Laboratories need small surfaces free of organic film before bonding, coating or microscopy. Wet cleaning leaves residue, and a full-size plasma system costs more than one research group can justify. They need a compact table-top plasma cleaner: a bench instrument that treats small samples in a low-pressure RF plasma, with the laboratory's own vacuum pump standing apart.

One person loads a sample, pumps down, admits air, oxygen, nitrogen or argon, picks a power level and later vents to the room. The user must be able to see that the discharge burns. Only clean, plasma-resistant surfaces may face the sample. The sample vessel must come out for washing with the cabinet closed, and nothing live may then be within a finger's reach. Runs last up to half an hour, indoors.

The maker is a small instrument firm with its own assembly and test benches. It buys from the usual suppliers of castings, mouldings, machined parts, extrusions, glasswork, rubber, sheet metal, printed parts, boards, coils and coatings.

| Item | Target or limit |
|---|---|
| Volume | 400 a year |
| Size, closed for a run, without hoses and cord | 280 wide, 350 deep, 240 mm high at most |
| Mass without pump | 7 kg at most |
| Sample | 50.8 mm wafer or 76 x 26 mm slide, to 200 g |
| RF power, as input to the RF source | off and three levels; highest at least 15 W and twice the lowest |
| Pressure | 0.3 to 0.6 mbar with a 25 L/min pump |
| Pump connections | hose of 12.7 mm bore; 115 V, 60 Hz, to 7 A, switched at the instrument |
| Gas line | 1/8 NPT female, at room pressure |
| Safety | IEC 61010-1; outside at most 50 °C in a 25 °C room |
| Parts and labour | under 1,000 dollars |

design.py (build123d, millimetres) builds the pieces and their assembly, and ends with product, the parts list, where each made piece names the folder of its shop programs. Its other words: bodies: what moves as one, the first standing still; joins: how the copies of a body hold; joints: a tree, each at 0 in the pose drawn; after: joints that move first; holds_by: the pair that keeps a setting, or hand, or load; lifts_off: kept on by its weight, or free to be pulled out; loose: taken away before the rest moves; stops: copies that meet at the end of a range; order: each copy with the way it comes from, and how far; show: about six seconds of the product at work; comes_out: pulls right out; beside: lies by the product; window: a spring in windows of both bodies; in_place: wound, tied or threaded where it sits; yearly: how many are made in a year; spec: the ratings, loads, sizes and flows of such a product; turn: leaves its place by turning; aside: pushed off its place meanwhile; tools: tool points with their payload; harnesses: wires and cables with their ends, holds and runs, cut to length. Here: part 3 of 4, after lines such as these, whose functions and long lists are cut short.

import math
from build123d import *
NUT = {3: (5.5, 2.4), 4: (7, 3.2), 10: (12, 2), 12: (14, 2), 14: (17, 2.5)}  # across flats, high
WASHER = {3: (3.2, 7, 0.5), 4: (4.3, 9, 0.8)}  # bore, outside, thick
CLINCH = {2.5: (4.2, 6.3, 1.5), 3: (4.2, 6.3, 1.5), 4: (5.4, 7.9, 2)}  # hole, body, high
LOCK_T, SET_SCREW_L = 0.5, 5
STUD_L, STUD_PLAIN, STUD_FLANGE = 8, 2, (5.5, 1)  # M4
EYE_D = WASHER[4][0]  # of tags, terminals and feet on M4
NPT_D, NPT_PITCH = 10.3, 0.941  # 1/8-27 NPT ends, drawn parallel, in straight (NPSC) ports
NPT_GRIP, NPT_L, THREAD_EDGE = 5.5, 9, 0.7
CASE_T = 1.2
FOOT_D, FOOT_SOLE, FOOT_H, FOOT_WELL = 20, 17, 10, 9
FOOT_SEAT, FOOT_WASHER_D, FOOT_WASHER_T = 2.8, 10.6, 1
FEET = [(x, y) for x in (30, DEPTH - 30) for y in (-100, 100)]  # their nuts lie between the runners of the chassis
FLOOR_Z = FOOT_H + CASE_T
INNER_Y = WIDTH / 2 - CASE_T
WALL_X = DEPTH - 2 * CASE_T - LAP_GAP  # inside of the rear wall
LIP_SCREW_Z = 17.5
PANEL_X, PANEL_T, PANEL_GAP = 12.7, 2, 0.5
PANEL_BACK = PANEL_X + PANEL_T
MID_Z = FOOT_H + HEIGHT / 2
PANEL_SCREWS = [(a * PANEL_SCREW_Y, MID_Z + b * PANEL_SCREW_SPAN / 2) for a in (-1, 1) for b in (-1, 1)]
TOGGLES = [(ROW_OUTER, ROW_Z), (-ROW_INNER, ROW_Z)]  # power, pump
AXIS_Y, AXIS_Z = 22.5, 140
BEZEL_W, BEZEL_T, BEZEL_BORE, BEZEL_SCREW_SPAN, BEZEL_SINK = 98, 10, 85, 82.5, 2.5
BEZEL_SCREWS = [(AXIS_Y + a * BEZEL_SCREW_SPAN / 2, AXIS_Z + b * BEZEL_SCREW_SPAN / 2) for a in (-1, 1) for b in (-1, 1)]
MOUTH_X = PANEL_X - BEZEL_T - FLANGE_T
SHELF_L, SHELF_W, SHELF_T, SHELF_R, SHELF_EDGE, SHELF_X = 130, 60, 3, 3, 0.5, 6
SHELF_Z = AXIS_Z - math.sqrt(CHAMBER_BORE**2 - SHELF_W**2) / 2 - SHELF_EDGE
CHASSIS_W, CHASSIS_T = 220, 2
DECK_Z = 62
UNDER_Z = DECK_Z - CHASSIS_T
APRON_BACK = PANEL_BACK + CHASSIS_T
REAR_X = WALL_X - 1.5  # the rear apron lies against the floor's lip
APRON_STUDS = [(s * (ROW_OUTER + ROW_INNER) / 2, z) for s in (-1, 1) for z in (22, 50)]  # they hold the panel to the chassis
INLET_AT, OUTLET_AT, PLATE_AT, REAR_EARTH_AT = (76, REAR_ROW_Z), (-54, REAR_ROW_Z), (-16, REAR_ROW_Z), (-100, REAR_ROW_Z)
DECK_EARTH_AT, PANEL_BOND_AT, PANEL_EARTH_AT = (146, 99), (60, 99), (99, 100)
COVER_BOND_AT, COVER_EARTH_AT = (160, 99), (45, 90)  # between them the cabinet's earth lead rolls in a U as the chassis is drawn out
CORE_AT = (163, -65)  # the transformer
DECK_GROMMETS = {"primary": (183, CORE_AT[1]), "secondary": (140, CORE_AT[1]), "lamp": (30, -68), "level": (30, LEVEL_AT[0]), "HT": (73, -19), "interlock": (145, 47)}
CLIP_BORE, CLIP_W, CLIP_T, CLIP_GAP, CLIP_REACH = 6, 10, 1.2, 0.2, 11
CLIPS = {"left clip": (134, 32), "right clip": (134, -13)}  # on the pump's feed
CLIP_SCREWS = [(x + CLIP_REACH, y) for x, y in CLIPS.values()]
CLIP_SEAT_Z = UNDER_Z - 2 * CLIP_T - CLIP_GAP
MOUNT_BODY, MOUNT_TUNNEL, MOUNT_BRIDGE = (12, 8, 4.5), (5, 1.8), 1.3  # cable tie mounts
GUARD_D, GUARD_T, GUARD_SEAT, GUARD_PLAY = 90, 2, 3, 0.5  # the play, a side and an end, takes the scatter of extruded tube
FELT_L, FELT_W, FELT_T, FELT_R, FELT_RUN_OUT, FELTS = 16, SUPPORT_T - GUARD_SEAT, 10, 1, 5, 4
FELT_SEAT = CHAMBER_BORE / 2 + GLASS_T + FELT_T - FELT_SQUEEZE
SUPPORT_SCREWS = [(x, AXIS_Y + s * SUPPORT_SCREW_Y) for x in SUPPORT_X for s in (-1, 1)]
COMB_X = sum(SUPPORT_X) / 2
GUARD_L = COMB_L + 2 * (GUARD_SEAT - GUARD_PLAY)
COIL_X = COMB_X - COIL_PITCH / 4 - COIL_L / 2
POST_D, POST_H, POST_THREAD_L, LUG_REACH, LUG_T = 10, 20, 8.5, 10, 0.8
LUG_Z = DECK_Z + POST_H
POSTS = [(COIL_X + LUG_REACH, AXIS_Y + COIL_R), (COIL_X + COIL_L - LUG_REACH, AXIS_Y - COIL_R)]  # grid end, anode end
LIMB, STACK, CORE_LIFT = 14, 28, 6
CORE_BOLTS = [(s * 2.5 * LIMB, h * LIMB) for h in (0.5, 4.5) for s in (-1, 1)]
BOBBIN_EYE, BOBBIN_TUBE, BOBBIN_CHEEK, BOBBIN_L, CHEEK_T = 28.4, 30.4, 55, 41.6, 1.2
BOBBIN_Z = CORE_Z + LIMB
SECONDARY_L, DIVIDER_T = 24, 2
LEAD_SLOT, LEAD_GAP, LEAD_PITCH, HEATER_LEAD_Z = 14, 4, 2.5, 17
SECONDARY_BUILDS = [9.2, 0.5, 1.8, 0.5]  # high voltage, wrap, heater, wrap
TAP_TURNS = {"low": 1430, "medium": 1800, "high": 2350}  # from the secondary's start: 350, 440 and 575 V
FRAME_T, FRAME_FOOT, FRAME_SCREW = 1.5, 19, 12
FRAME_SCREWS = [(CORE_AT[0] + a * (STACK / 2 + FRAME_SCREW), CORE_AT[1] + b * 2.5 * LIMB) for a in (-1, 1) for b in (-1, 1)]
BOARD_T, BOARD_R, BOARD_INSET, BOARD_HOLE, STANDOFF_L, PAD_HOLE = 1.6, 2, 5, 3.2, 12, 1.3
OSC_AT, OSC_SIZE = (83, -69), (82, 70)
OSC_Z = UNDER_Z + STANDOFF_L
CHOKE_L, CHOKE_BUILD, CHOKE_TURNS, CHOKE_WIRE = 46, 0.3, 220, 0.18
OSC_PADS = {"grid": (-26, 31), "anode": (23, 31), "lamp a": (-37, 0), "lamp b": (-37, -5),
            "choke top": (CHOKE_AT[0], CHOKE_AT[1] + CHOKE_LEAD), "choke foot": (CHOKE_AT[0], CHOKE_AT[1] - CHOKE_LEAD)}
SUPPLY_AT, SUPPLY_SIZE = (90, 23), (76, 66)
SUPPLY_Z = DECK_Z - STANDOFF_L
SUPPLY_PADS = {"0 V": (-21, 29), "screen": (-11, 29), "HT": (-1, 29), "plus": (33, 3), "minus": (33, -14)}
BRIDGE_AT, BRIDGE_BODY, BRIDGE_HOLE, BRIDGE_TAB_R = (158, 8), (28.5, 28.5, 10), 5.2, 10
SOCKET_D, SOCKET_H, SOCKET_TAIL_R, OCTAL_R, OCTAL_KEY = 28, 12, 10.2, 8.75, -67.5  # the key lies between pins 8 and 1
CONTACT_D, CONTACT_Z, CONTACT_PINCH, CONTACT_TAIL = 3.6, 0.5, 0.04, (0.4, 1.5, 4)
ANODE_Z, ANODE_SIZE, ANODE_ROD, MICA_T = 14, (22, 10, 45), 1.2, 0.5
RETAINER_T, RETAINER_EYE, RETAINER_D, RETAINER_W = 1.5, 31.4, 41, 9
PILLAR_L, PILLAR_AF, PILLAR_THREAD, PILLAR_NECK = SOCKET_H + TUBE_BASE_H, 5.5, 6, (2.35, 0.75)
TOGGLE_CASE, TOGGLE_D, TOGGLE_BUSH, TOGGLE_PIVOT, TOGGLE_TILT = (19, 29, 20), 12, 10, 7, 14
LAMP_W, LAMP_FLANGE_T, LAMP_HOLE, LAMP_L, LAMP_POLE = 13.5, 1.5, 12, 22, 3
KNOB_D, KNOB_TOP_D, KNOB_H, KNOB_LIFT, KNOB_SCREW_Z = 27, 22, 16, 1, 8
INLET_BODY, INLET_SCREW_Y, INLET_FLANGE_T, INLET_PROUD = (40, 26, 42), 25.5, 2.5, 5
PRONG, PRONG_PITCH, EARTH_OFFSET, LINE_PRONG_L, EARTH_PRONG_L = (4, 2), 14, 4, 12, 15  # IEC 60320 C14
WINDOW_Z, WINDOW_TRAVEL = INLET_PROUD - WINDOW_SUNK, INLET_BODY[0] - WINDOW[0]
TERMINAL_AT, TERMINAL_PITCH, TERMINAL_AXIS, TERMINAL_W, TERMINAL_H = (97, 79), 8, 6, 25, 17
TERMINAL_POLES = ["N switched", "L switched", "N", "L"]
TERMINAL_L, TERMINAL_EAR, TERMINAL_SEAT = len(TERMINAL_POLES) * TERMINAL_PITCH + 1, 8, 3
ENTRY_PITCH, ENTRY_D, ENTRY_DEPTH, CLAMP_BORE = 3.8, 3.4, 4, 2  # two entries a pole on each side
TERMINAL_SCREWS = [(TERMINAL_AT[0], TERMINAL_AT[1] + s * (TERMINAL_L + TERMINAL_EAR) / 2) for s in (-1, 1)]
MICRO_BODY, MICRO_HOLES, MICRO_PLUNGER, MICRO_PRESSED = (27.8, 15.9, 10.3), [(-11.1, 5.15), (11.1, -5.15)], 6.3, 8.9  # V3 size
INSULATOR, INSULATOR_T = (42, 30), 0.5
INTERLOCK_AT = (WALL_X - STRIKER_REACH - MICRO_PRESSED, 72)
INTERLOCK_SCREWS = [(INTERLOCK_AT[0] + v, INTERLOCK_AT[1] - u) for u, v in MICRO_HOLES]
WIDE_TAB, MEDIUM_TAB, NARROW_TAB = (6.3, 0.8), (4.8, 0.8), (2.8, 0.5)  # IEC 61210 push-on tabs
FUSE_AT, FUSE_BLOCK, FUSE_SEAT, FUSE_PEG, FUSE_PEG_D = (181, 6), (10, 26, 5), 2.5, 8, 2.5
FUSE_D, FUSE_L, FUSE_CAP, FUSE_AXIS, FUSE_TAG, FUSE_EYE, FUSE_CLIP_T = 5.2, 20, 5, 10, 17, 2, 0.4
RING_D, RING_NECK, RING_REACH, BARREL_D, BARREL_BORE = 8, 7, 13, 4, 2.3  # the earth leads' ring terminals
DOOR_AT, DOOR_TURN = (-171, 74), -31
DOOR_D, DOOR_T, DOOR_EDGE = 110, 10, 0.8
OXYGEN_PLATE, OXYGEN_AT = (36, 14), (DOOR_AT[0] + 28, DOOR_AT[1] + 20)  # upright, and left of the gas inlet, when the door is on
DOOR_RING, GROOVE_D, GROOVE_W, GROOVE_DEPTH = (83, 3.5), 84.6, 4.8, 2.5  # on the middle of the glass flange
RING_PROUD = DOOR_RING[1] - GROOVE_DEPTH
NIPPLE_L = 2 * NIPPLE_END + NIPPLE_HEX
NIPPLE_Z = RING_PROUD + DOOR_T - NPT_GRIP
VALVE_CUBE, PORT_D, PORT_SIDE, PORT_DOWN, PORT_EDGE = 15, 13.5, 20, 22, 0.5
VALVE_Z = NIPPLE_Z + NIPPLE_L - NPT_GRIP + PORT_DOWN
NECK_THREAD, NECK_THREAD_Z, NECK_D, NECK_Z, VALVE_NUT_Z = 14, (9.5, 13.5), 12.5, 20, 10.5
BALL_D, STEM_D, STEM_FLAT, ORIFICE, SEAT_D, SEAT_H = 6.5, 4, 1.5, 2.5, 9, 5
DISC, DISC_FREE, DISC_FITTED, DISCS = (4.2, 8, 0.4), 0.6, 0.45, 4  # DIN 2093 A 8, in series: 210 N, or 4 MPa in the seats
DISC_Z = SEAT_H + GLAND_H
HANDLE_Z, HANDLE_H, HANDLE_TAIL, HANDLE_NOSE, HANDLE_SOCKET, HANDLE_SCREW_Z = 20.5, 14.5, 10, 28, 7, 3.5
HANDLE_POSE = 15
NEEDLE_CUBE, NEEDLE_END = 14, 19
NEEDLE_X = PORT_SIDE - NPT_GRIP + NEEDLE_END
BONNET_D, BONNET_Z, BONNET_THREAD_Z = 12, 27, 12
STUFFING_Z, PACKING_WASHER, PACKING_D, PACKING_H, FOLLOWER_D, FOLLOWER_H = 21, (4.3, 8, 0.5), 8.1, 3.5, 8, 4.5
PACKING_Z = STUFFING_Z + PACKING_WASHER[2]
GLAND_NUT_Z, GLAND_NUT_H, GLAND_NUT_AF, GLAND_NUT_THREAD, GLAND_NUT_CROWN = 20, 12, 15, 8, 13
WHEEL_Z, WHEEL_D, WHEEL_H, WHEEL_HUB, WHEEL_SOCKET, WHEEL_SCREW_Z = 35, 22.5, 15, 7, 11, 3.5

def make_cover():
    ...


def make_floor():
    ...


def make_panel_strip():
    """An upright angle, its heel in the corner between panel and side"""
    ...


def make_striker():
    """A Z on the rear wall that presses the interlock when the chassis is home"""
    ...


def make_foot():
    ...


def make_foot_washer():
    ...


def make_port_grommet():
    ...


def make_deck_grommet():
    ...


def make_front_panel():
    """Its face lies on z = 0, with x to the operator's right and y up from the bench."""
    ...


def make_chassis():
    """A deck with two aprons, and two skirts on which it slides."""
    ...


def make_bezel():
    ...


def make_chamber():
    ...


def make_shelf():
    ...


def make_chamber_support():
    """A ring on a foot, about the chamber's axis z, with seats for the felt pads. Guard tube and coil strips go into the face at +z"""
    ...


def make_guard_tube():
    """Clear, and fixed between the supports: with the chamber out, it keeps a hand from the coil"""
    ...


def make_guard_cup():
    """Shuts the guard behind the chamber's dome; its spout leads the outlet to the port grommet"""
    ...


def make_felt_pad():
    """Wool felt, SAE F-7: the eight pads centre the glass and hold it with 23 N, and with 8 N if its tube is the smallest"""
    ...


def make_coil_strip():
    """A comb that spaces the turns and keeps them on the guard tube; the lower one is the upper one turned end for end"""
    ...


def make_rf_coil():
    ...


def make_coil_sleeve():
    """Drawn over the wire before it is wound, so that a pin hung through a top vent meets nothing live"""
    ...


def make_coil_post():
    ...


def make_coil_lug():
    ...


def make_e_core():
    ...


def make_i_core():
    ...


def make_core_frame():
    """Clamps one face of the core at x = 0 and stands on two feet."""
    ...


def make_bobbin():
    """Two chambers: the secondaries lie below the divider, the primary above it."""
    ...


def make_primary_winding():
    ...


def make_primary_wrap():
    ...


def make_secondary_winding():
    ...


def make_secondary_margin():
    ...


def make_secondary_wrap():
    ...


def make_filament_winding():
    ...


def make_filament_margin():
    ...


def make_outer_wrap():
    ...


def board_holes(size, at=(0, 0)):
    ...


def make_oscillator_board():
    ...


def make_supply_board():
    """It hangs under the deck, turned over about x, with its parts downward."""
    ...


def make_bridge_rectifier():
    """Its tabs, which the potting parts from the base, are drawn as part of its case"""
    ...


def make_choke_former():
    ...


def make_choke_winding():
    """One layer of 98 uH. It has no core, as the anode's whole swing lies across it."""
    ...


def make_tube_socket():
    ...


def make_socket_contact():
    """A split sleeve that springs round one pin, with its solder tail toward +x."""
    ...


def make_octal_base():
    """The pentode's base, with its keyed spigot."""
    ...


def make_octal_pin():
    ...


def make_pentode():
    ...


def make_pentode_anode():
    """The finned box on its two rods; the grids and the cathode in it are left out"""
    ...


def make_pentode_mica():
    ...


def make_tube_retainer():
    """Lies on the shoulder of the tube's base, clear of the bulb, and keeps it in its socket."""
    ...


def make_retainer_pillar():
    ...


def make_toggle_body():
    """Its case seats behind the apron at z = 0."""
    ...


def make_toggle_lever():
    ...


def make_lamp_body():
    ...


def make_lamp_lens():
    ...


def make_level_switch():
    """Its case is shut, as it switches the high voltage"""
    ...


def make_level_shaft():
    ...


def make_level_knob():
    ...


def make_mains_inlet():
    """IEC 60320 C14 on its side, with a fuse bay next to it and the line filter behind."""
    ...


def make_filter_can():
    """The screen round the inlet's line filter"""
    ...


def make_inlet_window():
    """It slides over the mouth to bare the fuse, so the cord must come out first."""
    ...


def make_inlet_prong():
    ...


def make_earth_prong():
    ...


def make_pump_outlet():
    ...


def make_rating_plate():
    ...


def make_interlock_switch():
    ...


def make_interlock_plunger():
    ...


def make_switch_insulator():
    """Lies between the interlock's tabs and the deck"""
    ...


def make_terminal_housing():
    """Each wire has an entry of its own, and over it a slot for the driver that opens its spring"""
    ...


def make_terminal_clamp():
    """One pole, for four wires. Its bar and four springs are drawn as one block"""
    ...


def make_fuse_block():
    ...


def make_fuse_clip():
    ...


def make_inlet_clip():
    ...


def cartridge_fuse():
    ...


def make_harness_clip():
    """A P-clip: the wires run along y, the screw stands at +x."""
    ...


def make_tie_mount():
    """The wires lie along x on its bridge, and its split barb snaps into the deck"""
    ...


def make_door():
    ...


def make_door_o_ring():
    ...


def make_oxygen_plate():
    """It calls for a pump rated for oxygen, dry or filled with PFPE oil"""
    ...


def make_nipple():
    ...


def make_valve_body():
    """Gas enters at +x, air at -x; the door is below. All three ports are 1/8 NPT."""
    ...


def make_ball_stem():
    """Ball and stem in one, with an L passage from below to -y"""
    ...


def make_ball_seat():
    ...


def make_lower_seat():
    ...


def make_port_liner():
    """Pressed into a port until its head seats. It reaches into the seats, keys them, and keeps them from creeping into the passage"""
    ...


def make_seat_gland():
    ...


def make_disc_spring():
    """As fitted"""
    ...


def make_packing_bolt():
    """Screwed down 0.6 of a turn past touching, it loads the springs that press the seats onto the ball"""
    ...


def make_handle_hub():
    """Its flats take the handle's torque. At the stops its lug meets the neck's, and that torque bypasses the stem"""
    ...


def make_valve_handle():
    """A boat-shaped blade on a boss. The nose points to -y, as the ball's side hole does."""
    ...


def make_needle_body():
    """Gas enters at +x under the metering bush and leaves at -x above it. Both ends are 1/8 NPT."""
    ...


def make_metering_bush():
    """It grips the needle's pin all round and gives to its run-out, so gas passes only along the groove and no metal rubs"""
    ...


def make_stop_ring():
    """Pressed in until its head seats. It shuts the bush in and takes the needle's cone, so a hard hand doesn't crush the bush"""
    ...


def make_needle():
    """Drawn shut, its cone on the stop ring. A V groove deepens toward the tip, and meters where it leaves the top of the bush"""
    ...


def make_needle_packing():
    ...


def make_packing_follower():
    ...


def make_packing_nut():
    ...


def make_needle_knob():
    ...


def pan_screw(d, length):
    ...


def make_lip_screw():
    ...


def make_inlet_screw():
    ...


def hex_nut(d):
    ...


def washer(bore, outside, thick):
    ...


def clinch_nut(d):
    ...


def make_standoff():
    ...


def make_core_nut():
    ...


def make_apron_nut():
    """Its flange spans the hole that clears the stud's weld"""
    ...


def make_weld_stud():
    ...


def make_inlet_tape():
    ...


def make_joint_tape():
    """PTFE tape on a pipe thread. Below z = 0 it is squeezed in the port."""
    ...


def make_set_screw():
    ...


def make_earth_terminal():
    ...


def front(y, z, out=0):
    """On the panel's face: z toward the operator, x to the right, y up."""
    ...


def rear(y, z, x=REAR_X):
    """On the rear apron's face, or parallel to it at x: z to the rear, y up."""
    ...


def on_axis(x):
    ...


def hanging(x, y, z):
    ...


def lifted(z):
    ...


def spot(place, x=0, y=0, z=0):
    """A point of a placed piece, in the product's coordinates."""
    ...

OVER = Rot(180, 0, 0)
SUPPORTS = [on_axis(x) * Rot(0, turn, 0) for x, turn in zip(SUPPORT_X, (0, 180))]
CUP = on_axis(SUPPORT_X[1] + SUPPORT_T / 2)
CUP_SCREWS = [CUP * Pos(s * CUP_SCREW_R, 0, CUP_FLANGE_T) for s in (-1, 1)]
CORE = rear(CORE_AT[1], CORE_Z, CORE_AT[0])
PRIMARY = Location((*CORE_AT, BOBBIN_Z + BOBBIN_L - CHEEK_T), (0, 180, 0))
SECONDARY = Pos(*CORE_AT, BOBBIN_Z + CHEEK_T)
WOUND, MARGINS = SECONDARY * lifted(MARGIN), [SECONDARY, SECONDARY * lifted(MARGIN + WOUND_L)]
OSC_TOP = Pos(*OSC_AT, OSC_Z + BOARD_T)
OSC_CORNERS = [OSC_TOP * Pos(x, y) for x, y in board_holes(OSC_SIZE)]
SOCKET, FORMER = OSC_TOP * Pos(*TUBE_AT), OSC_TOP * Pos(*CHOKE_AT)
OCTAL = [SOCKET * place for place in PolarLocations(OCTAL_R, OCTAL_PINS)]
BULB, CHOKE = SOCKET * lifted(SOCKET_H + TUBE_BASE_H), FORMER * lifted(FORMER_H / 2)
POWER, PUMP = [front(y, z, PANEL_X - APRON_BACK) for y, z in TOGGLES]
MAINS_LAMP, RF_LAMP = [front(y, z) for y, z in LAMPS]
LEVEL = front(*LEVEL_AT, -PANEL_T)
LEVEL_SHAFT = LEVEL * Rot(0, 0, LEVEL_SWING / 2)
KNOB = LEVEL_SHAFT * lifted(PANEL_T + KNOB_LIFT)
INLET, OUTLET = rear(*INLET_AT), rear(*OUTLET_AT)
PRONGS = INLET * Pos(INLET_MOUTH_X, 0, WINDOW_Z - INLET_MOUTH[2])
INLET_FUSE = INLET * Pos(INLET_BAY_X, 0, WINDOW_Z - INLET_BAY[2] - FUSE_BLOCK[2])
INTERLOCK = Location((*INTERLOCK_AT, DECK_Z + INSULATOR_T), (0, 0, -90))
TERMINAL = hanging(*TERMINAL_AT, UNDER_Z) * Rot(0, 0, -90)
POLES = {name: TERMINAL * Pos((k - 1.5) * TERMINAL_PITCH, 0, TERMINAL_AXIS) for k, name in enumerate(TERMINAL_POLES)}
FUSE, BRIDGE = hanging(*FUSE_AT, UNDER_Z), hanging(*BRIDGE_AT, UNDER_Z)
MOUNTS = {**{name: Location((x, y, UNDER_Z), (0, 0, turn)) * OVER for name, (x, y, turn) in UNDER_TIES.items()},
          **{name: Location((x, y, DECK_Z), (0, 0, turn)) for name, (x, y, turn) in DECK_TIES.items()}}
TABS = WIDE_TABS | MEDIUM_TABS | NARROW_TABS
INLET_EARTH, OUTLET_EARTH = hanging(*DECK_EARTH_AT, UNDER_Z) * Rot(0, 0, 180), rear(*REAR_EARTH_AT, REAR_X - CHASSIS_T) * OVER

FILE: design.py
PANEL_BOND, PANEL_EARTH = Location((*PANEL_BOND_AT, DECK_Z), (0, 0, 180)), rear(*PANEL_EARTH_AT, PANEL_BACK + STUD_FLANGE[1]) * Rot(0, 0, -90)
COVER_BOND = Pos(*COVER_BOND_AT, DECK_Z)
COVER_EARTH = Plane((COVER_EARTH_AT[0], INNER_Y - STUD_FLANGE[1], COVER_EARTH_AT[1]), x_dir=(1, 0, 0), z_dir=(0, -1, 0)).location
CHASSIS_EARTHS = [INLET_EARTH, OUTLET_EARTH, PANEL_BOND, COVER_BOND]
EARTHS = [*CHASSIS_EARTHS, PANEL_EARTH, COVER_EARTH]
DOOR = Location((*DOOR_AT, 0), (0, 0, DOOR_TURN))
VALVE = DOOR * lifted(VALVE_Z)
STEM = VALVE * Rot(0, 0, HANDLE_POSE)
NEEDLE = VALVE * Location((NEEDLE_X, 0, 0), (90, 0, 0))

if __name__ == "__main__":
    screw_m3x6, screw_m3x8, screw_m3x10, screw_m3x14, screw_m3x16 = [pan_screw(3, length) for length in (6, 8, 10, 14, 16)]
    screw_m4x8, screw_m4x12, core_bolt = [pan_screw(4, length) for length in (8, 12, 40)]
    set_screw, core_nut, tie_mount = make_set_screw(), make_core_nut(), make_tie_mount()
    nuts = {d: hex_nut(d) for d in NUT}
    washers = {d: washer(*sizes) for d, sizes in WASHER.items()}
    clinch_nuts = {d: clinch_nut(d) for d in CLINCH}
    lock_washer, standoff, earth_terminal = washer(EYE_D, 8, LOCK_T), make_standoff(), make_earth_terminal()
    panel_strip, foot, foot_washer, deck_grommet = make_panel_strip(), make_foot(), make_foot_washer(), make_deck_grommet()
    support, coil_strip, coil_post, coil_lug = make_chamber_support(), make_coil_strip(), make_coil_post(), make_coil_lug()
    toggle_body, toggle_lever, lamp_body, lamp_lens = make_toggle_body(), make_toggle_lever(), make_lamp_body(), make_lamp_lens()
    core_frame, secondary_margin, filament_margin, terminal_clamp = make_core_frame(), make_secondary_margin(), make_filament_margin(), make_terminal_clamp()
    weld_stud, apron_nut, port_liner, disc_spring = make_weld_stud(), make_apron_nut(), make_port_liner(), make_disc_spring()
    joint_tape, felt_pad, pillar, inlet_screw = make_joint_tape(), make_felt_pad(), make_retainer_pillar(), make_inlet_screw()
    fuse, fuse_clip, inlet_clip, harness_clip = cartridge_fuse(), make_fuse_clip(), make_inlet_clip(), make_harness_clip()
    socket_contact, octal_pin, mica, inlet_prong = make_socket_contact(), make_octal_pin(), make_pentode_mica(), make_inlet_prong()
    clamped = STACK / 2 + FRAME_T

    assembly = Compound(children=[
        Location() * make_cover(),  # Cover-1
        Location() * make_floor(),  # Floor-1
        Pos(PANEL_BACK, -INNER_Y, MID_Z) * panel_strip,  # Panel strip-1
        hanging(PANEL_BACK, INNER_Y, MID_Z) * panel_strip,  # Panel strip-2
        *[rear(y, z, PANEL_BACK + CASE_T) * clinch_nuts[3] for y, z in PANEL_SCREWS],  # Strip nut
        Pos(WALL_X, INTERLOCK_AT[1] - MICRO_PLUNGER, 0) * make_striker(),  # Striker-1
        *[Pos(x, y, FOOT_H) * foot for x, y in FEET],  # Foot
        *[Pos(x, y, FOOT_H - FOOT_SEAT) * foot_washer for x, y in FEET],  # Foot washer
        *[hanging(x, y, FOOT_H - FOOT_SEAT) * screw_m4x8 for x, y in FEET],  # Foot screw
        *[Pos(x, y, FLOOR_Z) * clinch_nuts[4] for x, y in FEET],  # Foot nut
        on_axis(WALL_X + CASE_T) * make_port_grommet(),  # Port grommet-1

        front(0, 0) * make_front_panel(),  # Front panel-1
        *[front(y, z) * screw_m3x6 for y, z in PANEL_SCREWS],  # Panel screw
        Location() * make_chassis(),  # Chassis-1
        *[rear(y, z, PANEL_BACK) * weld_stud for y, z in APRON_STUDS],  # Apron stud
        *[rear(y, z, APRON_BACK) * apron_nut for y, z in APRON_STUDS],  # Apron nut
        rear(0, LIP_SCREW_Z, REAR_X + CASE_T) * make_lip_screw(),  # Lip screw-1
        rear(0, LIP_SCREW_Z, REAR_X - CHASSIS_T) * OVER * clinch_nuts[3],  # Lip nut-1
        *[INLET * hanging(s * INLET_SCREW_Y, 0, -CHASSIS_T) * clinch_nuts[3] for s in (-1, 1)],  # Inlet nut
        *[Pos(x, y, DECK_Z) * deck_grommet for x, y in DECK_GROMMETS.values()],  # Deck grommet

        front(AXIS_Y, AXIS_Z) * make_bezel(),  # Bezel-1
        *[front(y, z, BEZEL_T - BEZEL_SINK) * screw_m3x14 for y, z in BEZEL_SCREWS],  # Bezel screw
        *[front(y, z, -PANEL_T) * OVER * washers[3] for y, z in BEZEL_SCREWS],  # Bezel washer
        *[front(y, z, -PANEL_T - WASHER[3][2]) * OVER * nuts[3] for y, z in BEZEL_SCREWS],  # Bezel nut
        on_axis(MOUTH_X) * make_chamber(),  # Chamber-1
        Pos(SHELF_X + SHELF_L / 2, AXIS_Y, SHELF_Z) * make_shelf(),  # Shelf-1
        *[place * support for place in SUPPORTS],  # Chamber support
        *[place * lifted(-GUARD_SEAT / 2) * seat * Rot(0, -90, 0) * felt_pad for place in SUPPORTS for seat in PolarLocations(FELT_SEAT, FELTS, 180 / FELTS)],  # Felt pad
        *[hanging(x, y, UNDER_Z) * screw_m4x12 for x, y in SUPPORT_SCREWS],  # Support screw
        *[Pos(COMB_X, AXIS_Y, AXIS_Z) * Rot(90, 0, turn) * coil_strip for turn in (0, 180)],  # Coil strip
        on_axis(COIL_X) * make_rf_coil(),  # RF coil-1
        on_axis(COIL_X) * make_coil_sleeve(),  # Coil sleeve-1
        on_axis(COMB_X - GUARD_L / 2) * make_guard_tube(),  # Guard tube-1
        CUP * make_guard_cup(),  # Guard cup-1
        *[place * washers[3] for place in CUP_SCREWS],  # Cup washer
        *[place * lifted(WASHER[3][2]) * screw_m3x10 for place in CUP_SCREWS],  # Cup screw
        *[Pos(x, y, DECK_Z) * coil_post for x, y in POSTS],  # Coil post
        *[Pos(x, y, LUG_Z) * coil_lug for x, y in POSTS],  # Coil lug
        *[hanging(x, y, UNDER_Z) * screw_m4x8 for x, y in POSTS],  # Post screw
        *[Pos(x, y, LUG_Z + LUG_T) * screw_m4x8 for x, y in POSTS],  # Post screw

        CORE * make_e_core(),  # E core-1
        CORE * make_i_core(),  # I core-1
        Pos(*CORE_AT, BOBBIN_Z) * make_bobbin(),  # Bobbin-1
        PRIMARY * make_primary_winding(),  # Primary winding-1
        PRIMARY * make_primary_wrap(),  # Primary wrap-1
        WOUND * make_secondary_winding(),  # Secondary winding-1
        *[place * secondary_margin for place in MARGINS],  # Secondary margin
        SECONDARY * make_secondary_wrap(),  # Secondary wrap-1
        WOUND * make_filament_winding(),  # Filament winding-1
        *[place * filament_margin for place in MARGINS],  # Filament margin
        SECONDARY * make_outer_wrap(),  # Outer wrap-1
        *[Location((*CORE_AT, DECK_Z), (0, 0, turn)) * Pos(STACK / 2, 0) * core_frame for turn in (0, 180)],  # Core frame
        *[CORE * hanging(x, y, -clamped) * core_bolt for x, y in CORE_BOLTS],  # Core bolt
        *[CORE * Pos(x, y, clamped) * washers[4] for x, y in CORE_BOLTS],  # Core washer
        *[CORE * Pos(x, y, clamped + WASHER[4][2]) * core_nut for x, y in CORE_BOLTS],  # Core nut
        *[Pos(x, y, DECK_Z + FRAME_T) * clinch_nuts[4] for x, y in FRAME_SCREWS],  # Frame nut
        *[hanging(x, y, UNDER_Z) * lock_washer for x, y in FRAME_SCREWS],  # Frame washer
        *[hanging(x, y, UNDER_Z - LOCK_T) * screw_m4x8 for x, y in FRAME_SCREWS],  # Frame screw

        Pos(*OSC_AT, OSC_Z) * make_oscillator_board(),  # Oscillator board-1
        hanging(*SUPPLY_AT, SUPPLY_Z) * make_supply_board(),  # Supply board-1
        *[Pos(x, y, UNDER_Z) * standoff for x, y in board_holes(OSC_SIZE, OSC_AT)],  # Standoff
        *[hanging(x, y, DECK_Z) * standoff for x, y in board_holes(SUPPLY_SIZE, SUPPLY_AT)],  # Standoff
        *[place * screw_m3x6 for place in OSC_CORNERS[1::2]],  # Board screw
        *[hanging(x, y, SUPPLY_Z - BOARD_T) * screw_m3x6 for x, y in board_holes(SUPPLY_SIZE, SUPPLY_AT)],  # Board screw
        BRIDGE * make_bridge_rectifier(),  # Bridge rectifier-1
        BRIDGE * lifted(BRIDGE_BODY[2]) * washers[4],  # Bridge washer-1
        BRIDGE * lifted(BRIDGE_BODY[2] + WASHER[4][2]) * pan_screw(4, 16),  # Bridge screw-1
        Pos(*BRIDGE_AT, DECK_Z) * clinch_nuts[4],  # Bridge nut-1
        FORMER * make_choke_former(),  # Choke former-1
        CHOKE * make_choke_winding(),  # Choke winding-1
        FORMER * hanging(0, 0, -BOARD_T) * screw_m3x8,  # Former screw-1
        SOCKET * make_tube_socket(),  # Tube socket-1
        *[place * lifted(CONTACT_Z) * socket_contact for place in OCTAL],  # Socket contact
        SOCKET * lifted(SOCKET_H) * make_octal_base(),  # Octal base-1
        *[place * lifted(SOCKET_H) * octal_pin for place in OCTAL],  # Octal pin
        BULB * make_pentode(),  # Pentode-1
        BULB * make_pentode_anode(),  # Pentode anode-1
        *[BULB * lifted(ANODE_Z + z) * mica for z in (-MICA_T, ANODE_SIZE[2])],  # Pentode mica
        *[place * pillar for place in OSC_CORNERS[::2]],  # Retainer pillar
        OSC_TOP * lifted(PILLAR_L) * make_tube_retainer(),  # Tube retainer-1
        *[place * lifted(PILLAR_L + RETAINER_T) * screw_m3x6 for place in OSC_CORNERS[::2]],  # Retainer screw

        *[place * toggle_body for place in (POWER, PUMP)],  # Toggle body
        *[place * lifted(TOGGLE_PIVOT) * Rot(TOGGLE_TILT, 0, 0) * toggle_lever for place in (POWER, PUMP)],  # Toggle lever
        *[front(y, z) * nuts[12] for y, z in TOGGLES],  # Toggle nut
        *[place * lamp_body for place in (MAINS_LAMP, RF_LAMP)],  # Lamp body
        *[place * lifted(LAMP_FLANGE_T) * lamp_lens for place in (MAINS_LAMP, RF_LAMP)],  # Lamp lens
        LEVEL * make_level_switch(),  # Level switch-1
        LEVEL_SHAFT * make_level_shaft(),  # Level shaft-1
        LEVEL * lifted(PANEL_T) * nuts[10],  # Level nut-1
        KNOB * make_level_knob(),  # Level knob-1
        KNOB * Location((0, -STEM_FLAT - SET_SCREW_L, KNOB_SCREW_Z), (90, 0, 0)) * set_screw,  # Set screw-1
        INLET * make_mains_inlet(),  # Mains inlet-1
        INLET * Pos(-WINDOW_TRAVEL / 2, 0, WINDOW_Z) * make_inlet_window(),  # Inlet window-1
        *[PRONGS * Pos(-EARTH_OFFSET / 2, s * PRONG_PITCH / 2) * inlet_prong for s in (-1, 1)],  # Inlet prong
        PRONGS * Pos(EARTH_OFFSET / 2, 0) * make_earth_prong(),  # Earth prong-1
        *[INLET_FUSE * Rot(0, 0, turn) * inlet_clip for turn in (0, 180)],  # Inlet clip
        INLET_FUSE * Location((0, 0, FUSE_AXIS), (90, 0, 0)) * fuse,  # Mains fuse-1
        INLET * lifted(-INLET_BODY[2]) * make_filter_can(),  # Filter can-1
        *[INLET * Pos(s * INLET_SCREW_Y, 0, INLET_FLANGE_T) * inlet_screw for s in (-1, 1)],  # Inlet screw
        OUTLET * make_pump_outlet(),  # Pump outlet-1
        rear(*PLATE_AT) * make_rating_plate(),  # Rating plate-1
        INTERLOCK * lifted(-INSULATOR_T) * make_switch_insulator(),  # Switch insulator-1
        INTERLOCK * make_interlock_switch(),  # Interlock switch-1
        INTERLOCK * Location((MICRO_PLUNGER, MICRO_PRESSED, MICRO_BODY[2] / 2), (-90, 0, 0)) * make_interlock_plunger(),  # Interlock plunger-1
        *[INTERLOCK * Pos(x, y, MICRO_BODY[2]) * screw_m3x16 for x, y in MICRO_HOLES],  # Interlock screw
        *[hanging(x, y, UNDER_Z) * washers[3] for x, y in INTERLOCK_SCREWS],  # Interlock washer
        *[hanging(x, y, UNDER_Z - WASHER[3][2]) * nuts[3] for x, y in INTERLOCK_SCREWS],  # Interlock nut
        TERMINAL * make_terminal_housing(),  # Terminal housing-1
        *[place * terminal_clamp for place in POLES.values()],  # Terminal clamp
        *[hanging(x, y, UNDER_Z - TERMINAL_SEAT) * screw_m3x8 for x, y in TERMINAL_SCREWS],  # Terminal screw
        *[Pos(x, y, DECK_Z) * clinch_nuts[3] for x, y in TERMINAL_SCREWS],  # Terminal nut
        *[place * hanging(0, 0, -CHASSIS_T) * screw_m4x8 for place in CHASSIS_EARTHS],  # Earth screw
        PANEL_EARTH * lifted(-STUD_FLANGE[1]) * weld_stud,  # Panel stud-1
        COVER_EARTH * lifted(-STUD_FLANGE[1]) * weld_stud,  # Cover stud-1
        *[place * lock_washer for place in EARTHS],  # Earth washer
        *[place * lifted(LOCK_T) * earth_terminal for place in EARTHS],  # Earth terminal
        *[place * lifted(LOCK_T + LUG_T) * nuts[4] for place in EARTHS],  # Earth nut
        FUSE * make_fuse_block(),  # Fuse block-1
        *[FUSE * Rot(0, 0, turn) * fuse_clip for turn in (0, 180)],  # Fuse clip
        FUSE * Location((0, 0, FUSE_AXIS), (90, 0, 0)) * fuse,  # Primary fuse-1
        FUSE * lifted(FUSE_SEAT) * pan_screw(2.5, 6),  # Block screw-1
        Pos(*FUSE_AT, DECK_Z) * clinch_nuts[2.5],  # Block nut-1
        *[hanging(x, y, UNDER_Z) * harness_clip for x, y in CLIPS.values()],  # Harness clip
        *[hanging(x, y, CLIP_SEAT_Z) * washers[4] for x, y in CLIP_SCREWS],  # Clip washer

        *[hanging(x, y, CLIP_SEAT_Z - WASHER[4][2]) * screw_m4x8 for x, y in CLIP_SCREWS],  # Clip screw
        *[Pos(x, y, DECK_Z) * clinch_nuts[4] for x, y in CLIP_SCREWS],  # Clip nut
        *[place * tie_mount for place in MOUNTS.values()],  # Tie mount

        DOOR * lifted(RING_PROUD) * make_door(),  # Door-1
        DOOR * lifted(DOOR_RING[1] / 2) * make_door_o_ring(),  # Door O-ring-1
        Location((*OXYGEN_AT, RING_PROUD + DOOR_T), (0, 0, -90)) * make_oxygen_plate(),  # Oxygen plate-1
        DOOR * lifted(NIPPLE_Z) * make_nipple(),  # Nipple-1
        *[DOOR * lifted(NIPPLE_Z) * end * joint_tape for end in (lifted(NPT_GRIP), hanging(0, 0, NIPPLE_L - NPT_GRIP))],  # Joint tape
        VALVE * make_valve_body(),  # Valve body-1
        VALVE * lifted(VALVE_NUT_Z) * nuts[14],  # Valve nut-1
        *[VALVE * turn * port_liner for turn in (OVER, Rot(0, 90, 0), Rot(0, -90, 0))],  # Port liner
        VALVE * OVER * make_lower_seat(),  # Lower seat-1
        VALVE * make_ball_seat(),  # Ball seat-1
        VALVE * lifted(SEAT_H) * make_seat_gland(),  # Seat gland-1
        *[VALVE * lifted(DISC_Z + k * DISC_FITTED) * side * disc_spring for k in range(0, DISCS, 2) for side in (Location(), hanging(0, 0, 2 * DISC_FITTED))],  # Disc spring
        VALVE * make_packing_bolt(),  # Packing bolt-1
        STEM * make_ball_stem(),  # Ball stem-1
        STEM * lifted(HANDLE_Z) * make_handle_hub(),  # Handle hub-1
        STEM * lifted(HANDLE_Z) * make_valve_handle(),  # Valve handle-1
        STEM * Location((0, STEM_FLAT + SET_SCREW_L, HANDLE_Z + HANDLE_SCREW_Z), (-90, 0, 0)) * set_screw,  # Set screw-2
        NEEDLE * make_needle_body(),  # Needle body-1
        NEEDLE * make_metering_bush(),  # Metering bush-1
        NEEDLE * make_stop_ring(),  # Stop ring-1
        VALVE * Rot(0, 90, 0) * lifted(PORT_SIDE) * joint_tape,  # Joint tape-3
        NEEDLE * Rot(0, 90, 0) * lifted(NEEDLE_END - NPT_L) * make_inlet_tape(),  # Inlet tape-1
        NEEDLE * lifted(GLAND_NUT_Z - NUT[BONNET_D][1]) * nuts[12],  # Bonnet nut-1
        NEEDLE * make_needle(),  # Needle-1
        NEEDLE * lifted(STUFFING_Z) * washer(*PACKING_WASHER),  # Packing washer-1
        NEEDLE * lifted(PACKING_Z) * make_needle_packing(),  # Needle packing-1
        NEEDLE * lifted(PACKING_Z + PACKING_H) * make_packing_follower(),  # Packing follower-1
        NEEDLE * lifted(GLAND_NUT_Z) * make_packing_nut(),  # Packing nut-1
        NEEDLE * lifted(WHEEL_Z) * make_needle_knob(),  # Needle knob-1
        NEEDLE * Location((0, -STEM_FLAT - SET_SCREW_L, WHEEL_Z + WHEEL_SCREW_Z), (90, 0, 0)) * set_screw,  # Set screw-3
    ])


# ---------------------------------------------------------------- Wiring

def wire_end(on, by, **pins):
    """Terminals side by side on one copy: the place of each pin, with z the way its wire leaves."""
    places = list(pins.values())
    first, middle = Plane(places[0]), sum((place.position for place in places), Vector()) / len(places)
    return {"on": on, "by": by, "at": list(middle), "out": list(first.z_dir), "row": list(first.x_dir), "pins": {pin: spot(place) for pin, place in pins.items()}}


def push_ons(on, size, unit, *tabs):
    """Fully insulated crimp receptacles on these tabs of a unit."""
    return wire_end(on, f"spade {size[0]}", **{name: TABS[f"{unit} {name}"] for name in tabs})


def strip_entries(face, side, *poles):
    """face: 1 toward the rear, -1 toward the front. side: 1 for each pole's left entry, -1 for its right one."""
    entry = Location((side * ENTRY_PITCH / 2, face * TERMINAL_W / 2, 0), (-90 * face, 0, 0))
    return wire_end("Terminal housing-1", "spring", **{pole: POLES[pole] * entry for pole in poles})


def earth_ring(on, number):
    place = EARTHS[number - 1]
    return {"on": on, "drawn": f"Earth terminal-{number}", "by": "ring M4", "at": spot(place, RING_REACH, 0, LOCK_T + BARREL_D / 2), "out": list(Plane(place).x_dir)}


def fuse_tag(number):
    tip = Location((0, FUSE_TAG, FUSE_BLOCK[2] + FUSE_CLIP_T / 2), (-90, 0, 0))
    return wire_end(f"Fuse clip-{number}", "solder", tag=FUSE * Rot(0, 0, 180 * (number - 1)) * tip)


def flying_leads(on, root, *leads):
    """They leave a winding in a row along the root's y."""
    return wire_end(on, "lead", **{name: root * Rot(0, 0, 90) * step for name, step in zip(leads, GridLocations(LEAD_PITCH, 0, len(leads), 1))})


def board_end(board, ref):
    return {"board": f"{board} board-1", "ref": ref}


def later(copy, end):
    """An end that is connected once this copy is in."""
    return {**end, "after": copy}


def tie(mount, d, **more):
    """A cable tie on this mount, round a bundle of diameter d."""
    place = MOUNTS[mount]
    return {f"{mount} tie": {"tie": f"Tie mount-{list(MOUNTS).index(mount) + 1}", "at": spot(place, z=MOUNT_BODY[2] + d / 2), "along": list(Plane(place).x_dir), **more}}


def through(grommet, *heights, x=0, y=0):
    """Where a run turns into and out of a grommet; x and y off its middle if two runs share it."""
    return [spot(Pos(*DECK_GROMMETS[grommet]), x, y, z) for z in heights]


def dressed(*via, **more):
    """A run that the fitter bends at its points."""
    return {"via": list(via), "dressed": True, **more}


def single_lead(name, after, net, wire, ends, *runs, **more):
    pins = [f"{key}.{pin}" for key, end in ends.items() for pin in end.get("pins", [1])]
    return {"name": name, "after": after, "ends": ends, "runs": list(runs), "wires": [[net, *pins, *wire]], **more}


PUMP_AMPS, PRIMARY_AMPS, SECONDARY_AMPS, HEATER_AMPS, TANK_AMPS, CHOKE_AMPS, LAMP_AMPS = 7, 0.45, 0.07, 1.5, 1.5, 0.085, 0.002
ANODE_AMPS, SCREEN_AMPS = 0.025, 0.01
MAINS_WIRE, MAINS_LEAD = "AWG16 600 V", "AWG18 silicone 600 V"  # both bear the inlet fuse's 10 A
HIGH_VOLTAGE_WIRE, HEATER_LEAD = "AWG22 silicone 3 kV", "AWG20 silicone 600 V pink"
EARTH_WIRE, TANK_WIRE, CHOKE_TAIL = [f"{MAINS_WIRE} green-yellow"], ["AWG16 PTFE 1000 V blue", TANK_AMPS], ["AWG33 PTFE white", CHOKE_AMPS]
CORES = {"L": "black", "N": "white"}
SWITCHED = {"L": "brown", "N": "grey"}
TAP_COLOURS = {"low": "yellow", "medium": "orange", "high": "red"}
TOGGLE_TABS = [f"{pole} {side}" for side in ("in", "out") for pole in CORES]
LANE_Z, OVER_Z = UNDER_Z - 7, DECK_Z + 8  # where the wires run under the deck, and where they turn above it
PRIMARY_ROOT = PRIMARY * hanging(-BOBBIN_TUBE / 2 - LEAD_GAP, 0, 0)
SECONDARY_ROOT = WOUND * hanging(-(BOBBIN_TUBE + SECONDARY_BUILDS[0]) / 2, 0, 0)
HEATER_ROOT = SECONDARY * Location((-BOBBIN_TUBE / 2 - sum(SECONDARY_BUILDS[:3]), 0, HEATER_LEAD_Z), (0, -90, 0))
CHOKE_ROOTS = {name: CHOKE * Location((0, s * (POST_D / 2 + CHOKE_BUILD), s * CHOKE_L / 2), (-90 * s, 0, 0)) for name, s in (("top", 1), ("foot", -1))}
GRID_EYE, ANODE_EYE = hanging(*POSTS[0], LUG_Z) * Pos(LUG_REACH, 0), Pos(*POSTS[1], LUG_Z + LUG_T) * Pos(-LUG_REACH, 0)

# Mains, 115 V 60 Hz: the inlet, with its filter and 10 A fuse, feeds the terminal strip (Inlet).
#   Pump, 7 A: strip, pump toggle, rear outlet (Mains loom).
#   Unit: strip, power toggle, and back to the strip's switched poles (Power switch), which feed the neon (Mains lamp)
#   and, through the cabinet interlock and the 630 mA fuse, the primary with 0.45 A (Mains loom).
# High voltage, 0-350-440-575 V 0.07 A: the level switch gives one tap to the bridge (Level taps, Secondary start), and the bridge feeds
#   the supply board (Rectifier). That gives 455, 565 or 720 V 25 mA to the anode, and 10 mA to screen and neon (Anode supply, RF lamp).
# Heater, 6.3 V 1.5 A: from its winding to the oscillator board (Heater).
# RF, 8.8 MHz: 1.5 A circulates between the oscillator board and the coil's lugs (Coil anode, Coil grid).
# Earth: inlet, outlet, panel and cabinet each have a lead to a stud of their own on the chassis; 0 V meets it at the boards' standoffs.
#   The loose door has none.
HARNESSES = [
    {"name": "Inlet", "after": "Inlet screw-1",
     "ends": {"inlet": push_ons("Mains inlet-1", MEDIUM_TAB, "inlet", *CORES), "strip": strip_entries(1, 1, *CORES)},
     "runs": [["inlet", 36, "strip"]],
     "wires": [[pole, f"inlet.{pole}", f"strip.{pole}", f"{MAINS_WIRE} {colour}", PUMP_AMPS + PRIMARY_AMPS] for pole, colour in CORES.items()]},
    {"name": "Power switch", "after": "Toggle nut-1",
     "ends": {"strip": strip_entries(-1, 1, *TERMINAL_POLES), "switch": push_ons("Toggle body-1", WIDE_TAB, "power", *TOGGLE_TABS)},
     "runs": [["strip", 42, "switch"]],
     "wires": [*[[pole, f"strip.{pole}", f"switch.{pole} in", f"{MAINS_WIRE} {colour}", PRIMARY_AMPS] for pole, colour in CORES.items()],
               *[[f"{pole} switched", f"switch.{pole} out", f"strip.{pole} switched", f"{MAINS_WIRE} {colour}", PRIMARY_AMPS] for pole, colour in SWITCHED.items()]]},
    {"name": "Mains lamp", "after": "Lamp body-1",
     "ends": {"strip": strip_entries(-1, -1, "L switched", "N switched"), "lamp": push_ons("Lamp body-1", NARROW_TAB, "mains lamp", "a", "b")},
     "runs": [["strip", 48, "lamp"]],
     "wires": [[f"{pole} switched", f"strip.{pole} switched", f"lamp.{pin}", f"{MAINS_LEAD} {colour}", LAMP_AMPS] for (pole, colour), pin in zip(SWITCHED.items(), "ab")]},
    {"name": "Mains loom", "after": "Lamp body-2",
     "ends": {"strip": strip_entries(1, -1, *TERMINAL_POLES), "switch": push_ons("Toggle body-2", WIDE_TAB, "pump", *TOGGLE_TABS),
              "outlet": push_ons("Pump outlet-1", MEDIUM_TAB, "outlet", *CORES),
              **{f"interlock {side}": push_ons("Interlock switch-1", MEDIUM_TAB, "interlock", side) for side in ("in", "out")},
              "fuse in": fuse_tag(2), "fuse out": fuse_tag(1), "primary": flying_leads("Primary winding-1", PRIMARY_ROOT, *CORES)},
     "holds": {**tie("trunk", 7), **tie("pump", 7.5), **tie("fuse", 5.5), **tie("primary", 4.6),
               **{name: {"by": f"Harness clip-{k}", "at": [*at, UNDER_Z - CLIP_T - CLIP_BORE / 2], "along": [0, 1, 0], "after": f"Clip screw-{k}"}
                  for k, (name, at) in enumerate(CLIPS.items(), 1)},
               "wrap": {"by": "tape", "on": "Outer wrap-1", "at": spot(SECONDARY, BOBBIN_CHEEK / 2 + 2.4, 0, SECONDARY_L / 2), "along": [0, 0, 1]}},
     "runs": [["strip", 20, "trunk tie", 40, "left clip", 46, "right clip", 52, "pump tie", 54, "switch"],
              ["pump tie", 64, [138, -50, 39], "outlet"],
              dressed("trunk tie", 77, *through("interlock", LANE_Z - 1, OVER_Z + 2, y=1.8), spot(TABS["interlock in"], z=25), "interlock in"),
              dressed("interlock out", 78, spot(TABS["interlock out"], z=22), [155, 28, OVER_Z], *through("interlock", OVER_Z + 2, LANE_Z, y=-1.8), "fuse tie"),
              {"via": ["fuse tie", 30, "fuse in"], "cover": "shrink"},
              {"via": ["fuse out", 25, "primary tie"], "cover": "shrink"},
              ["trunk tie", 49, [149, 51, 49], "fuse tie"],
              dressed("fuse tie", 104, spot(FUSE, 5, -33, 7), spot(FUSE, 11, -FUSE_TAG, 6), spot(FUSE, 11, FUSE_TAG, 6), spot(FUSE, 1, 27, 8), "primary tie"),  # clear of the fuse's clips
              dressed("primary tie", 76, *through("primary", LANE_Z, OVER_Z - 2), spot(SECONDARY, BOBBIN_CHEEK / 2 + 3, 0, -5), "wrap"),
              ["wrap", 53, spot(PRIMARY_ROOT, -12, 0, 3), spot(PRIMARY_ROOT, -5, 0, 11), "primary"]],
     "wires": [*[[pole, f"strip.{pole}", f"switch.{pole} in", f"{MAINS_WIRE} {colour}", PUMP_AMPS] for pole, colour in CORES.items()],
               *[[f"{pole} pump", f"switch.{pole} out", f"outlet.{pole}", f"{MAINS_WIRE} {colour}", PUMP_AMPS] for pole, colour in SWITCHED.items()],
               ["L switched", "strip.L switched", "interlock in.in", f"{MAINS_WIRE} brown", PRIMARY_AMPS],
               ["L interlocked", "interlock out.out", "fuse in.tag", f"{MAINS_WIRE} brown", PRIMARY_AMPS],
               ["L fused", "primary.L", "fuse out.tag", f"{MAINS_LEAD} brown", PRIMARY_AMPS],
               ["N switched", "primary.N", "strip.N switched", f"{MAINS_LEAD} grey", PRIMARY_AMPS]]},
    {"name": "Level taps", "after": "Apron nut-1",
     "ends": {"winding": flying_leads("Secondary winding-1", SECONDARY_ROOT * Pos(0, LEAD_PITCH), *TAP_TURNS),
              "level": push_ons("Level switch-1", NARROW_TAB, "level", "common", *TAP_TURNS), "bridge": push_ons("Bridge rectifier-1", WIDE_TAB, "bridge", "tap")},
     "holds": tie("rear taps", 4) | tie("front taps", 4) | tie("common", 1.7),
     "runs": [dressed("winding", 67, *through("secondary", OVER_Z, LANE_Z, y=-1.3), "rear taps tie"),
              ["rear taps tie", 53, "front taps tie"],
              dressed("front taps tie", 57, *through("level", LANE_Z - 4, OVER_Z), "level"),
              ["rear taps tie", 80, [147, -78, LANE_Z], "common tie", 70, "bridge"]],
     "wires": [*[[name, f"winding.{name}", f"level.{name}", f"{HIGH_VOLTAGE_WIRE} {colour}", SECONDARY_AMPS] for name, colour in TAP_COLOURS.items()],
               ["tap", "level.common", "bridge.tap", f"{HIGH_VOLTAGE_WIRE} violet", SECONDARY_AMPS]]},
    single_lead("Secondary start", "Bridge screw-1", "start", [f"{HIGH_VOLTAGE_WIRE} violet", SECONDARY_AMPS],
                {"winding": flying_leads("Secondary winding-1", SECONDARY_ROOT * Pos(0, -2 * LEAD_PITCH), "start"),
                 "bridge": push_ons("Bridge rectifier-1", WIDE_TAB, "bridge", "start") | {"fitted_in_place": True}},  # crimped once the lead is through its grommet
                dressed("winding", 65, *through("secondary", OVER_Z, LANE_Z, x=1, y=2.3), "start tie"), ["start tie", 59, "bridge"], holds=tie("start", 1.7)),
    {"name": "Rectifier", "after": "Supply board-1",
     "ends": {**{f"{name} pad": board_end("Supply", "J1") for name in ("plus", "minus")},
              **{name: later("Board screw-3", push_ons("Bridge rectifier-1", WIDE_TAB, "bridge", name)) for name in ("plus", "minus")}},
     "runs": [["plus pad", 61, "plus"], ["minus pad", 58, "minus"]],
     "wires": [["HT", "plus pad.1", "plus.plus", f"{HIGH_VOLTAGE_WIRE} red", SECONDARY_AMPS], ["RETURN", "minus pad.2", "minus.minus", f"{HIGH_VOLTAGE_WIRE} blue", SECONDARY_AMPS]]},
    {"name": "Anode supply", "after": "Supply board-1",
     "ends": {"supply": board_end("Supply", "J2"), "oscillator": later("Board screw-3", board_end("Oscillator", "J1"))},
     "runs": [dressed("supply", 73, spot(hanging(*SUPPLY_AT, SUPPLY_Z), *SUPPLY_PADS["screen"], 12), *through("HT", SUPPLY_Z - 12, OSC_Z + 12), "oscillator")],
     "wires": [[net, f"supply.{pin}", f"oscillator.{pin}", f"{HIGH_VOLTAGE_WIRE} {colour}", amps]
               for pin, (net, colour, amps) in enumerate((("HT", "red", ANODE_AMPS), ("SCREEN>DIVIDER", "orange", SCREEN_AMPS), ("GND", "blue", ANODE_AMPS + SCREEN_AMPS)), 1)]},
    {"name": "Heater", "after": "Board screw-1",
     "ends": {"winding": flying_leads("Filament winding-1", HEATER_ROOT, "a", "b"), "oscillator": board_end("Oscillator", "J5")},
     "runs": [{"via": ["winding", 42, "oscillator"], "cover": "twisted"}],
     "wires": [["HEATER", "winding.a", "oscillator.1", HEATER_LEAD, HEATER_AMPS], ["GND", "winding.b", "oscillator.2", HEATER_LEAD, HEATER_AMPS]]},
    {"name": "RF lamp", "after": "Former screw-1",
     "ends": {"oscillator": board_end("Oscillator", "J4"), "lamp": later("Lamp body-2", push_ons("Lamp body-2", NARROW_TAB, "RF lamp", "a", "b"))},
     "holds": tie("lamp", 3.4, after="Lamp body-2"),
     "runs": [dressed("oscillator", 79, spot(OSC_TOP, *OSC_PADS["lamp a"], 14), *through("lamp", OSC_Z + 15, LANE_Z), "lamp tie", cover="twisted"),
              {"via": ["lamp tie", 42, "lamp"], "cover": "twisted"}],
     "wires": [["LAMP", "oscillator.1", "lamp.a", f"{HIGH_VOLTAGE_WIRE} yellow", LAMP_AMPS], ["GND", "oscillator.2", "lamp.b", f"{HIGH_VOLTAGE_WIRE} blue", LAMP_AMPS]]},
    single_lead("Coil anode", "Former screw-1", "TANK", TANK_WIRE,
                {"oscillator": board_end("Oscillator", "J2"), "lug": later("Board screw-1", wire_end("Coil lug-2", "solder", eye=ANODE_EYE))},
                ["oscillator", 38, "lug"]),
    single_lead("Coil grid", "Former screw-1", "FEEDBACK", TANK_WIRE,
                {"oscillator": board_end("Oscillator", "J3"), "lug": later("Board screw-1", wire_end("Coil lug-1", "solder", eye=GRID_EYE))},
                ["oscillator", 57, "right grid tie", 30, "left grid tie", 39, "lug"],
                holds=tie("right grid", 2, after="Board screw-1") | tie("left grid", 2, after="Board screw-1")),
    {"name": "Choke", "after": "Former screw-1",  # the winding's own ends, sleeved
     "ends": {**{name: flying_leads("Choke winding-1", root, "tail") for name, root in CHOKE_ROOTS.items()},
              **{f"{name} pad": board_end("Oscillator", "L1") for name in CHOKE_ROOTS}},
     "runs": [["top", 58, spot(CHOKE_ROOTS["top"], z=6), "top pad"], ["foot", 9, "foot pad"]],
     "wires": [["HT", "top.tail", "top pad.1", *CHOKE_TAIL], ["ANODE", "foot.tail", "foot pad.2", *CHOKE_TAIL]]},
    single_lead("Inlet earth", "Earth terminal-1", "PE", EARTH_WIRE,  # longer than L and N, so it is the last to pull off
                {"chassis": earth_ring("Earth screw-1", 1), "inlet": later("Inlet screw-1", push_ons("Mains inlet-1", MEDIUM_TAB, "inlet", "E"))},
                ["chassis", 48, [120, 100, 46], "inlet"]),
    single_lead("Outlet earth", "Earth terminal-2", "PE", EARTH_WIRE,
                {"chassis": earth_ring("Earth screw-2", 2), "outlet": later("Pump outlet-1", push_ons("Pump outlet-1", MEDIUM_TAB, "outlet", "E"))},
                ["chassis", 80, [172, -76, 33], [148, -65, 31], "outlet"]),
    single_lead("Panel earth", "Earth terminal-5", "PE", EARTH_WIRE,
                {"panel": earth_ring("Panel stud-1", 5), "chassis": later("Earth terminal-3", earth_ring("Earth screw-3", 3))},
                ["panel", 44, "chassis"]),
    single_lead("Cabinet earth", "Earth terminal-6", "PE", EARTH_WIRE,  # a service loop: it stays on while the chassis is drawn right out
                {"cabinet": earth_ring("Cover stud-1", 6), "chassis": later("Earth terminal-4", earth_ring("Earth screw-4", 4))},
                ["cabinet", 170, "chassis"]),
]


# ---------------------------------------------------------------- Product

def made(name, material, finish, **more):
    return {name: {"folder": name.lower().replace(" ", "_"), "material": material, "finish": finish, **more}}


def bought(what, material, finish, grams, **more):
    return {"bought": what, "material": material, "finish": finish, "grams": grams, **more}


def thread(male, d, pitch, start, end):
    """Between two points, or two heights on the piece's z axis."""
    start, end = [list(p) if isinstance(p, tuple) else [0, 0, p] for p in (start, end)]
    return {"male": male, "d": d, "pitch": pitch, "from": start, "to": end}


def npt(male, start, end):
    return thread(male, NPT_D, NPT_PITCH, start, end)


def panel_nut(d, pitch, grams):
    flats, high = NUT[d]
    return bought(f"thin panel nut M{d}x{pitch}, hexagon {flats}, {high} thick, brass", "brass", "nickel", grams, threads=[thread(False, d, pitch, 0, high)])


def steatite_post(high, d, pitch, grams):
    return bought(f"steatite standoff insulator {POST_D} x {high}, M{d} both ends", "steatite", "white plastic", grams,
                  threads=[thread(False, d, pitch, 0, POST_THREAD_L), thread(False, d, pitch, high, high - POST_THREAD_L)])


def copies(name, last, first=1):
    return [f"{name}-{k}" for k in range(first, last + 1)]


def put(names, way, travel):
    return {"put": [names] if isinstance(names, str) else names, "from": list(way), "travel": travel}


def earthing(number, way, travel):
    return [put(f"Earth {name}-{number}", way, travel) for name in ("washer", "terminal", "nut")]


ABOVE, BELOW, FRONT, BEHIND, RIGHT = (0, 0, 1), (0, 0, -1), (-1, 0, 0), (1, 0, 0), (0, -1, 0)
RUN_WAY, NEEDLE_WAY, TAIL_WAY = Plane(VALVE).x_dir, Plane(NEEDLE).z_dir, Plane(STEM).y_dir
CREAM = "#d5d3c3 paint"
TOGGLE_UNIT = "toggle switch M12, short bat, on-off, DPST, 15 A 125 V"
LEVEL_UNIT = "enclosed rotary step switch, 1 pole, off and 3 steps with detent, break before make, M10 bush, short shaft, 690 V 1 A"
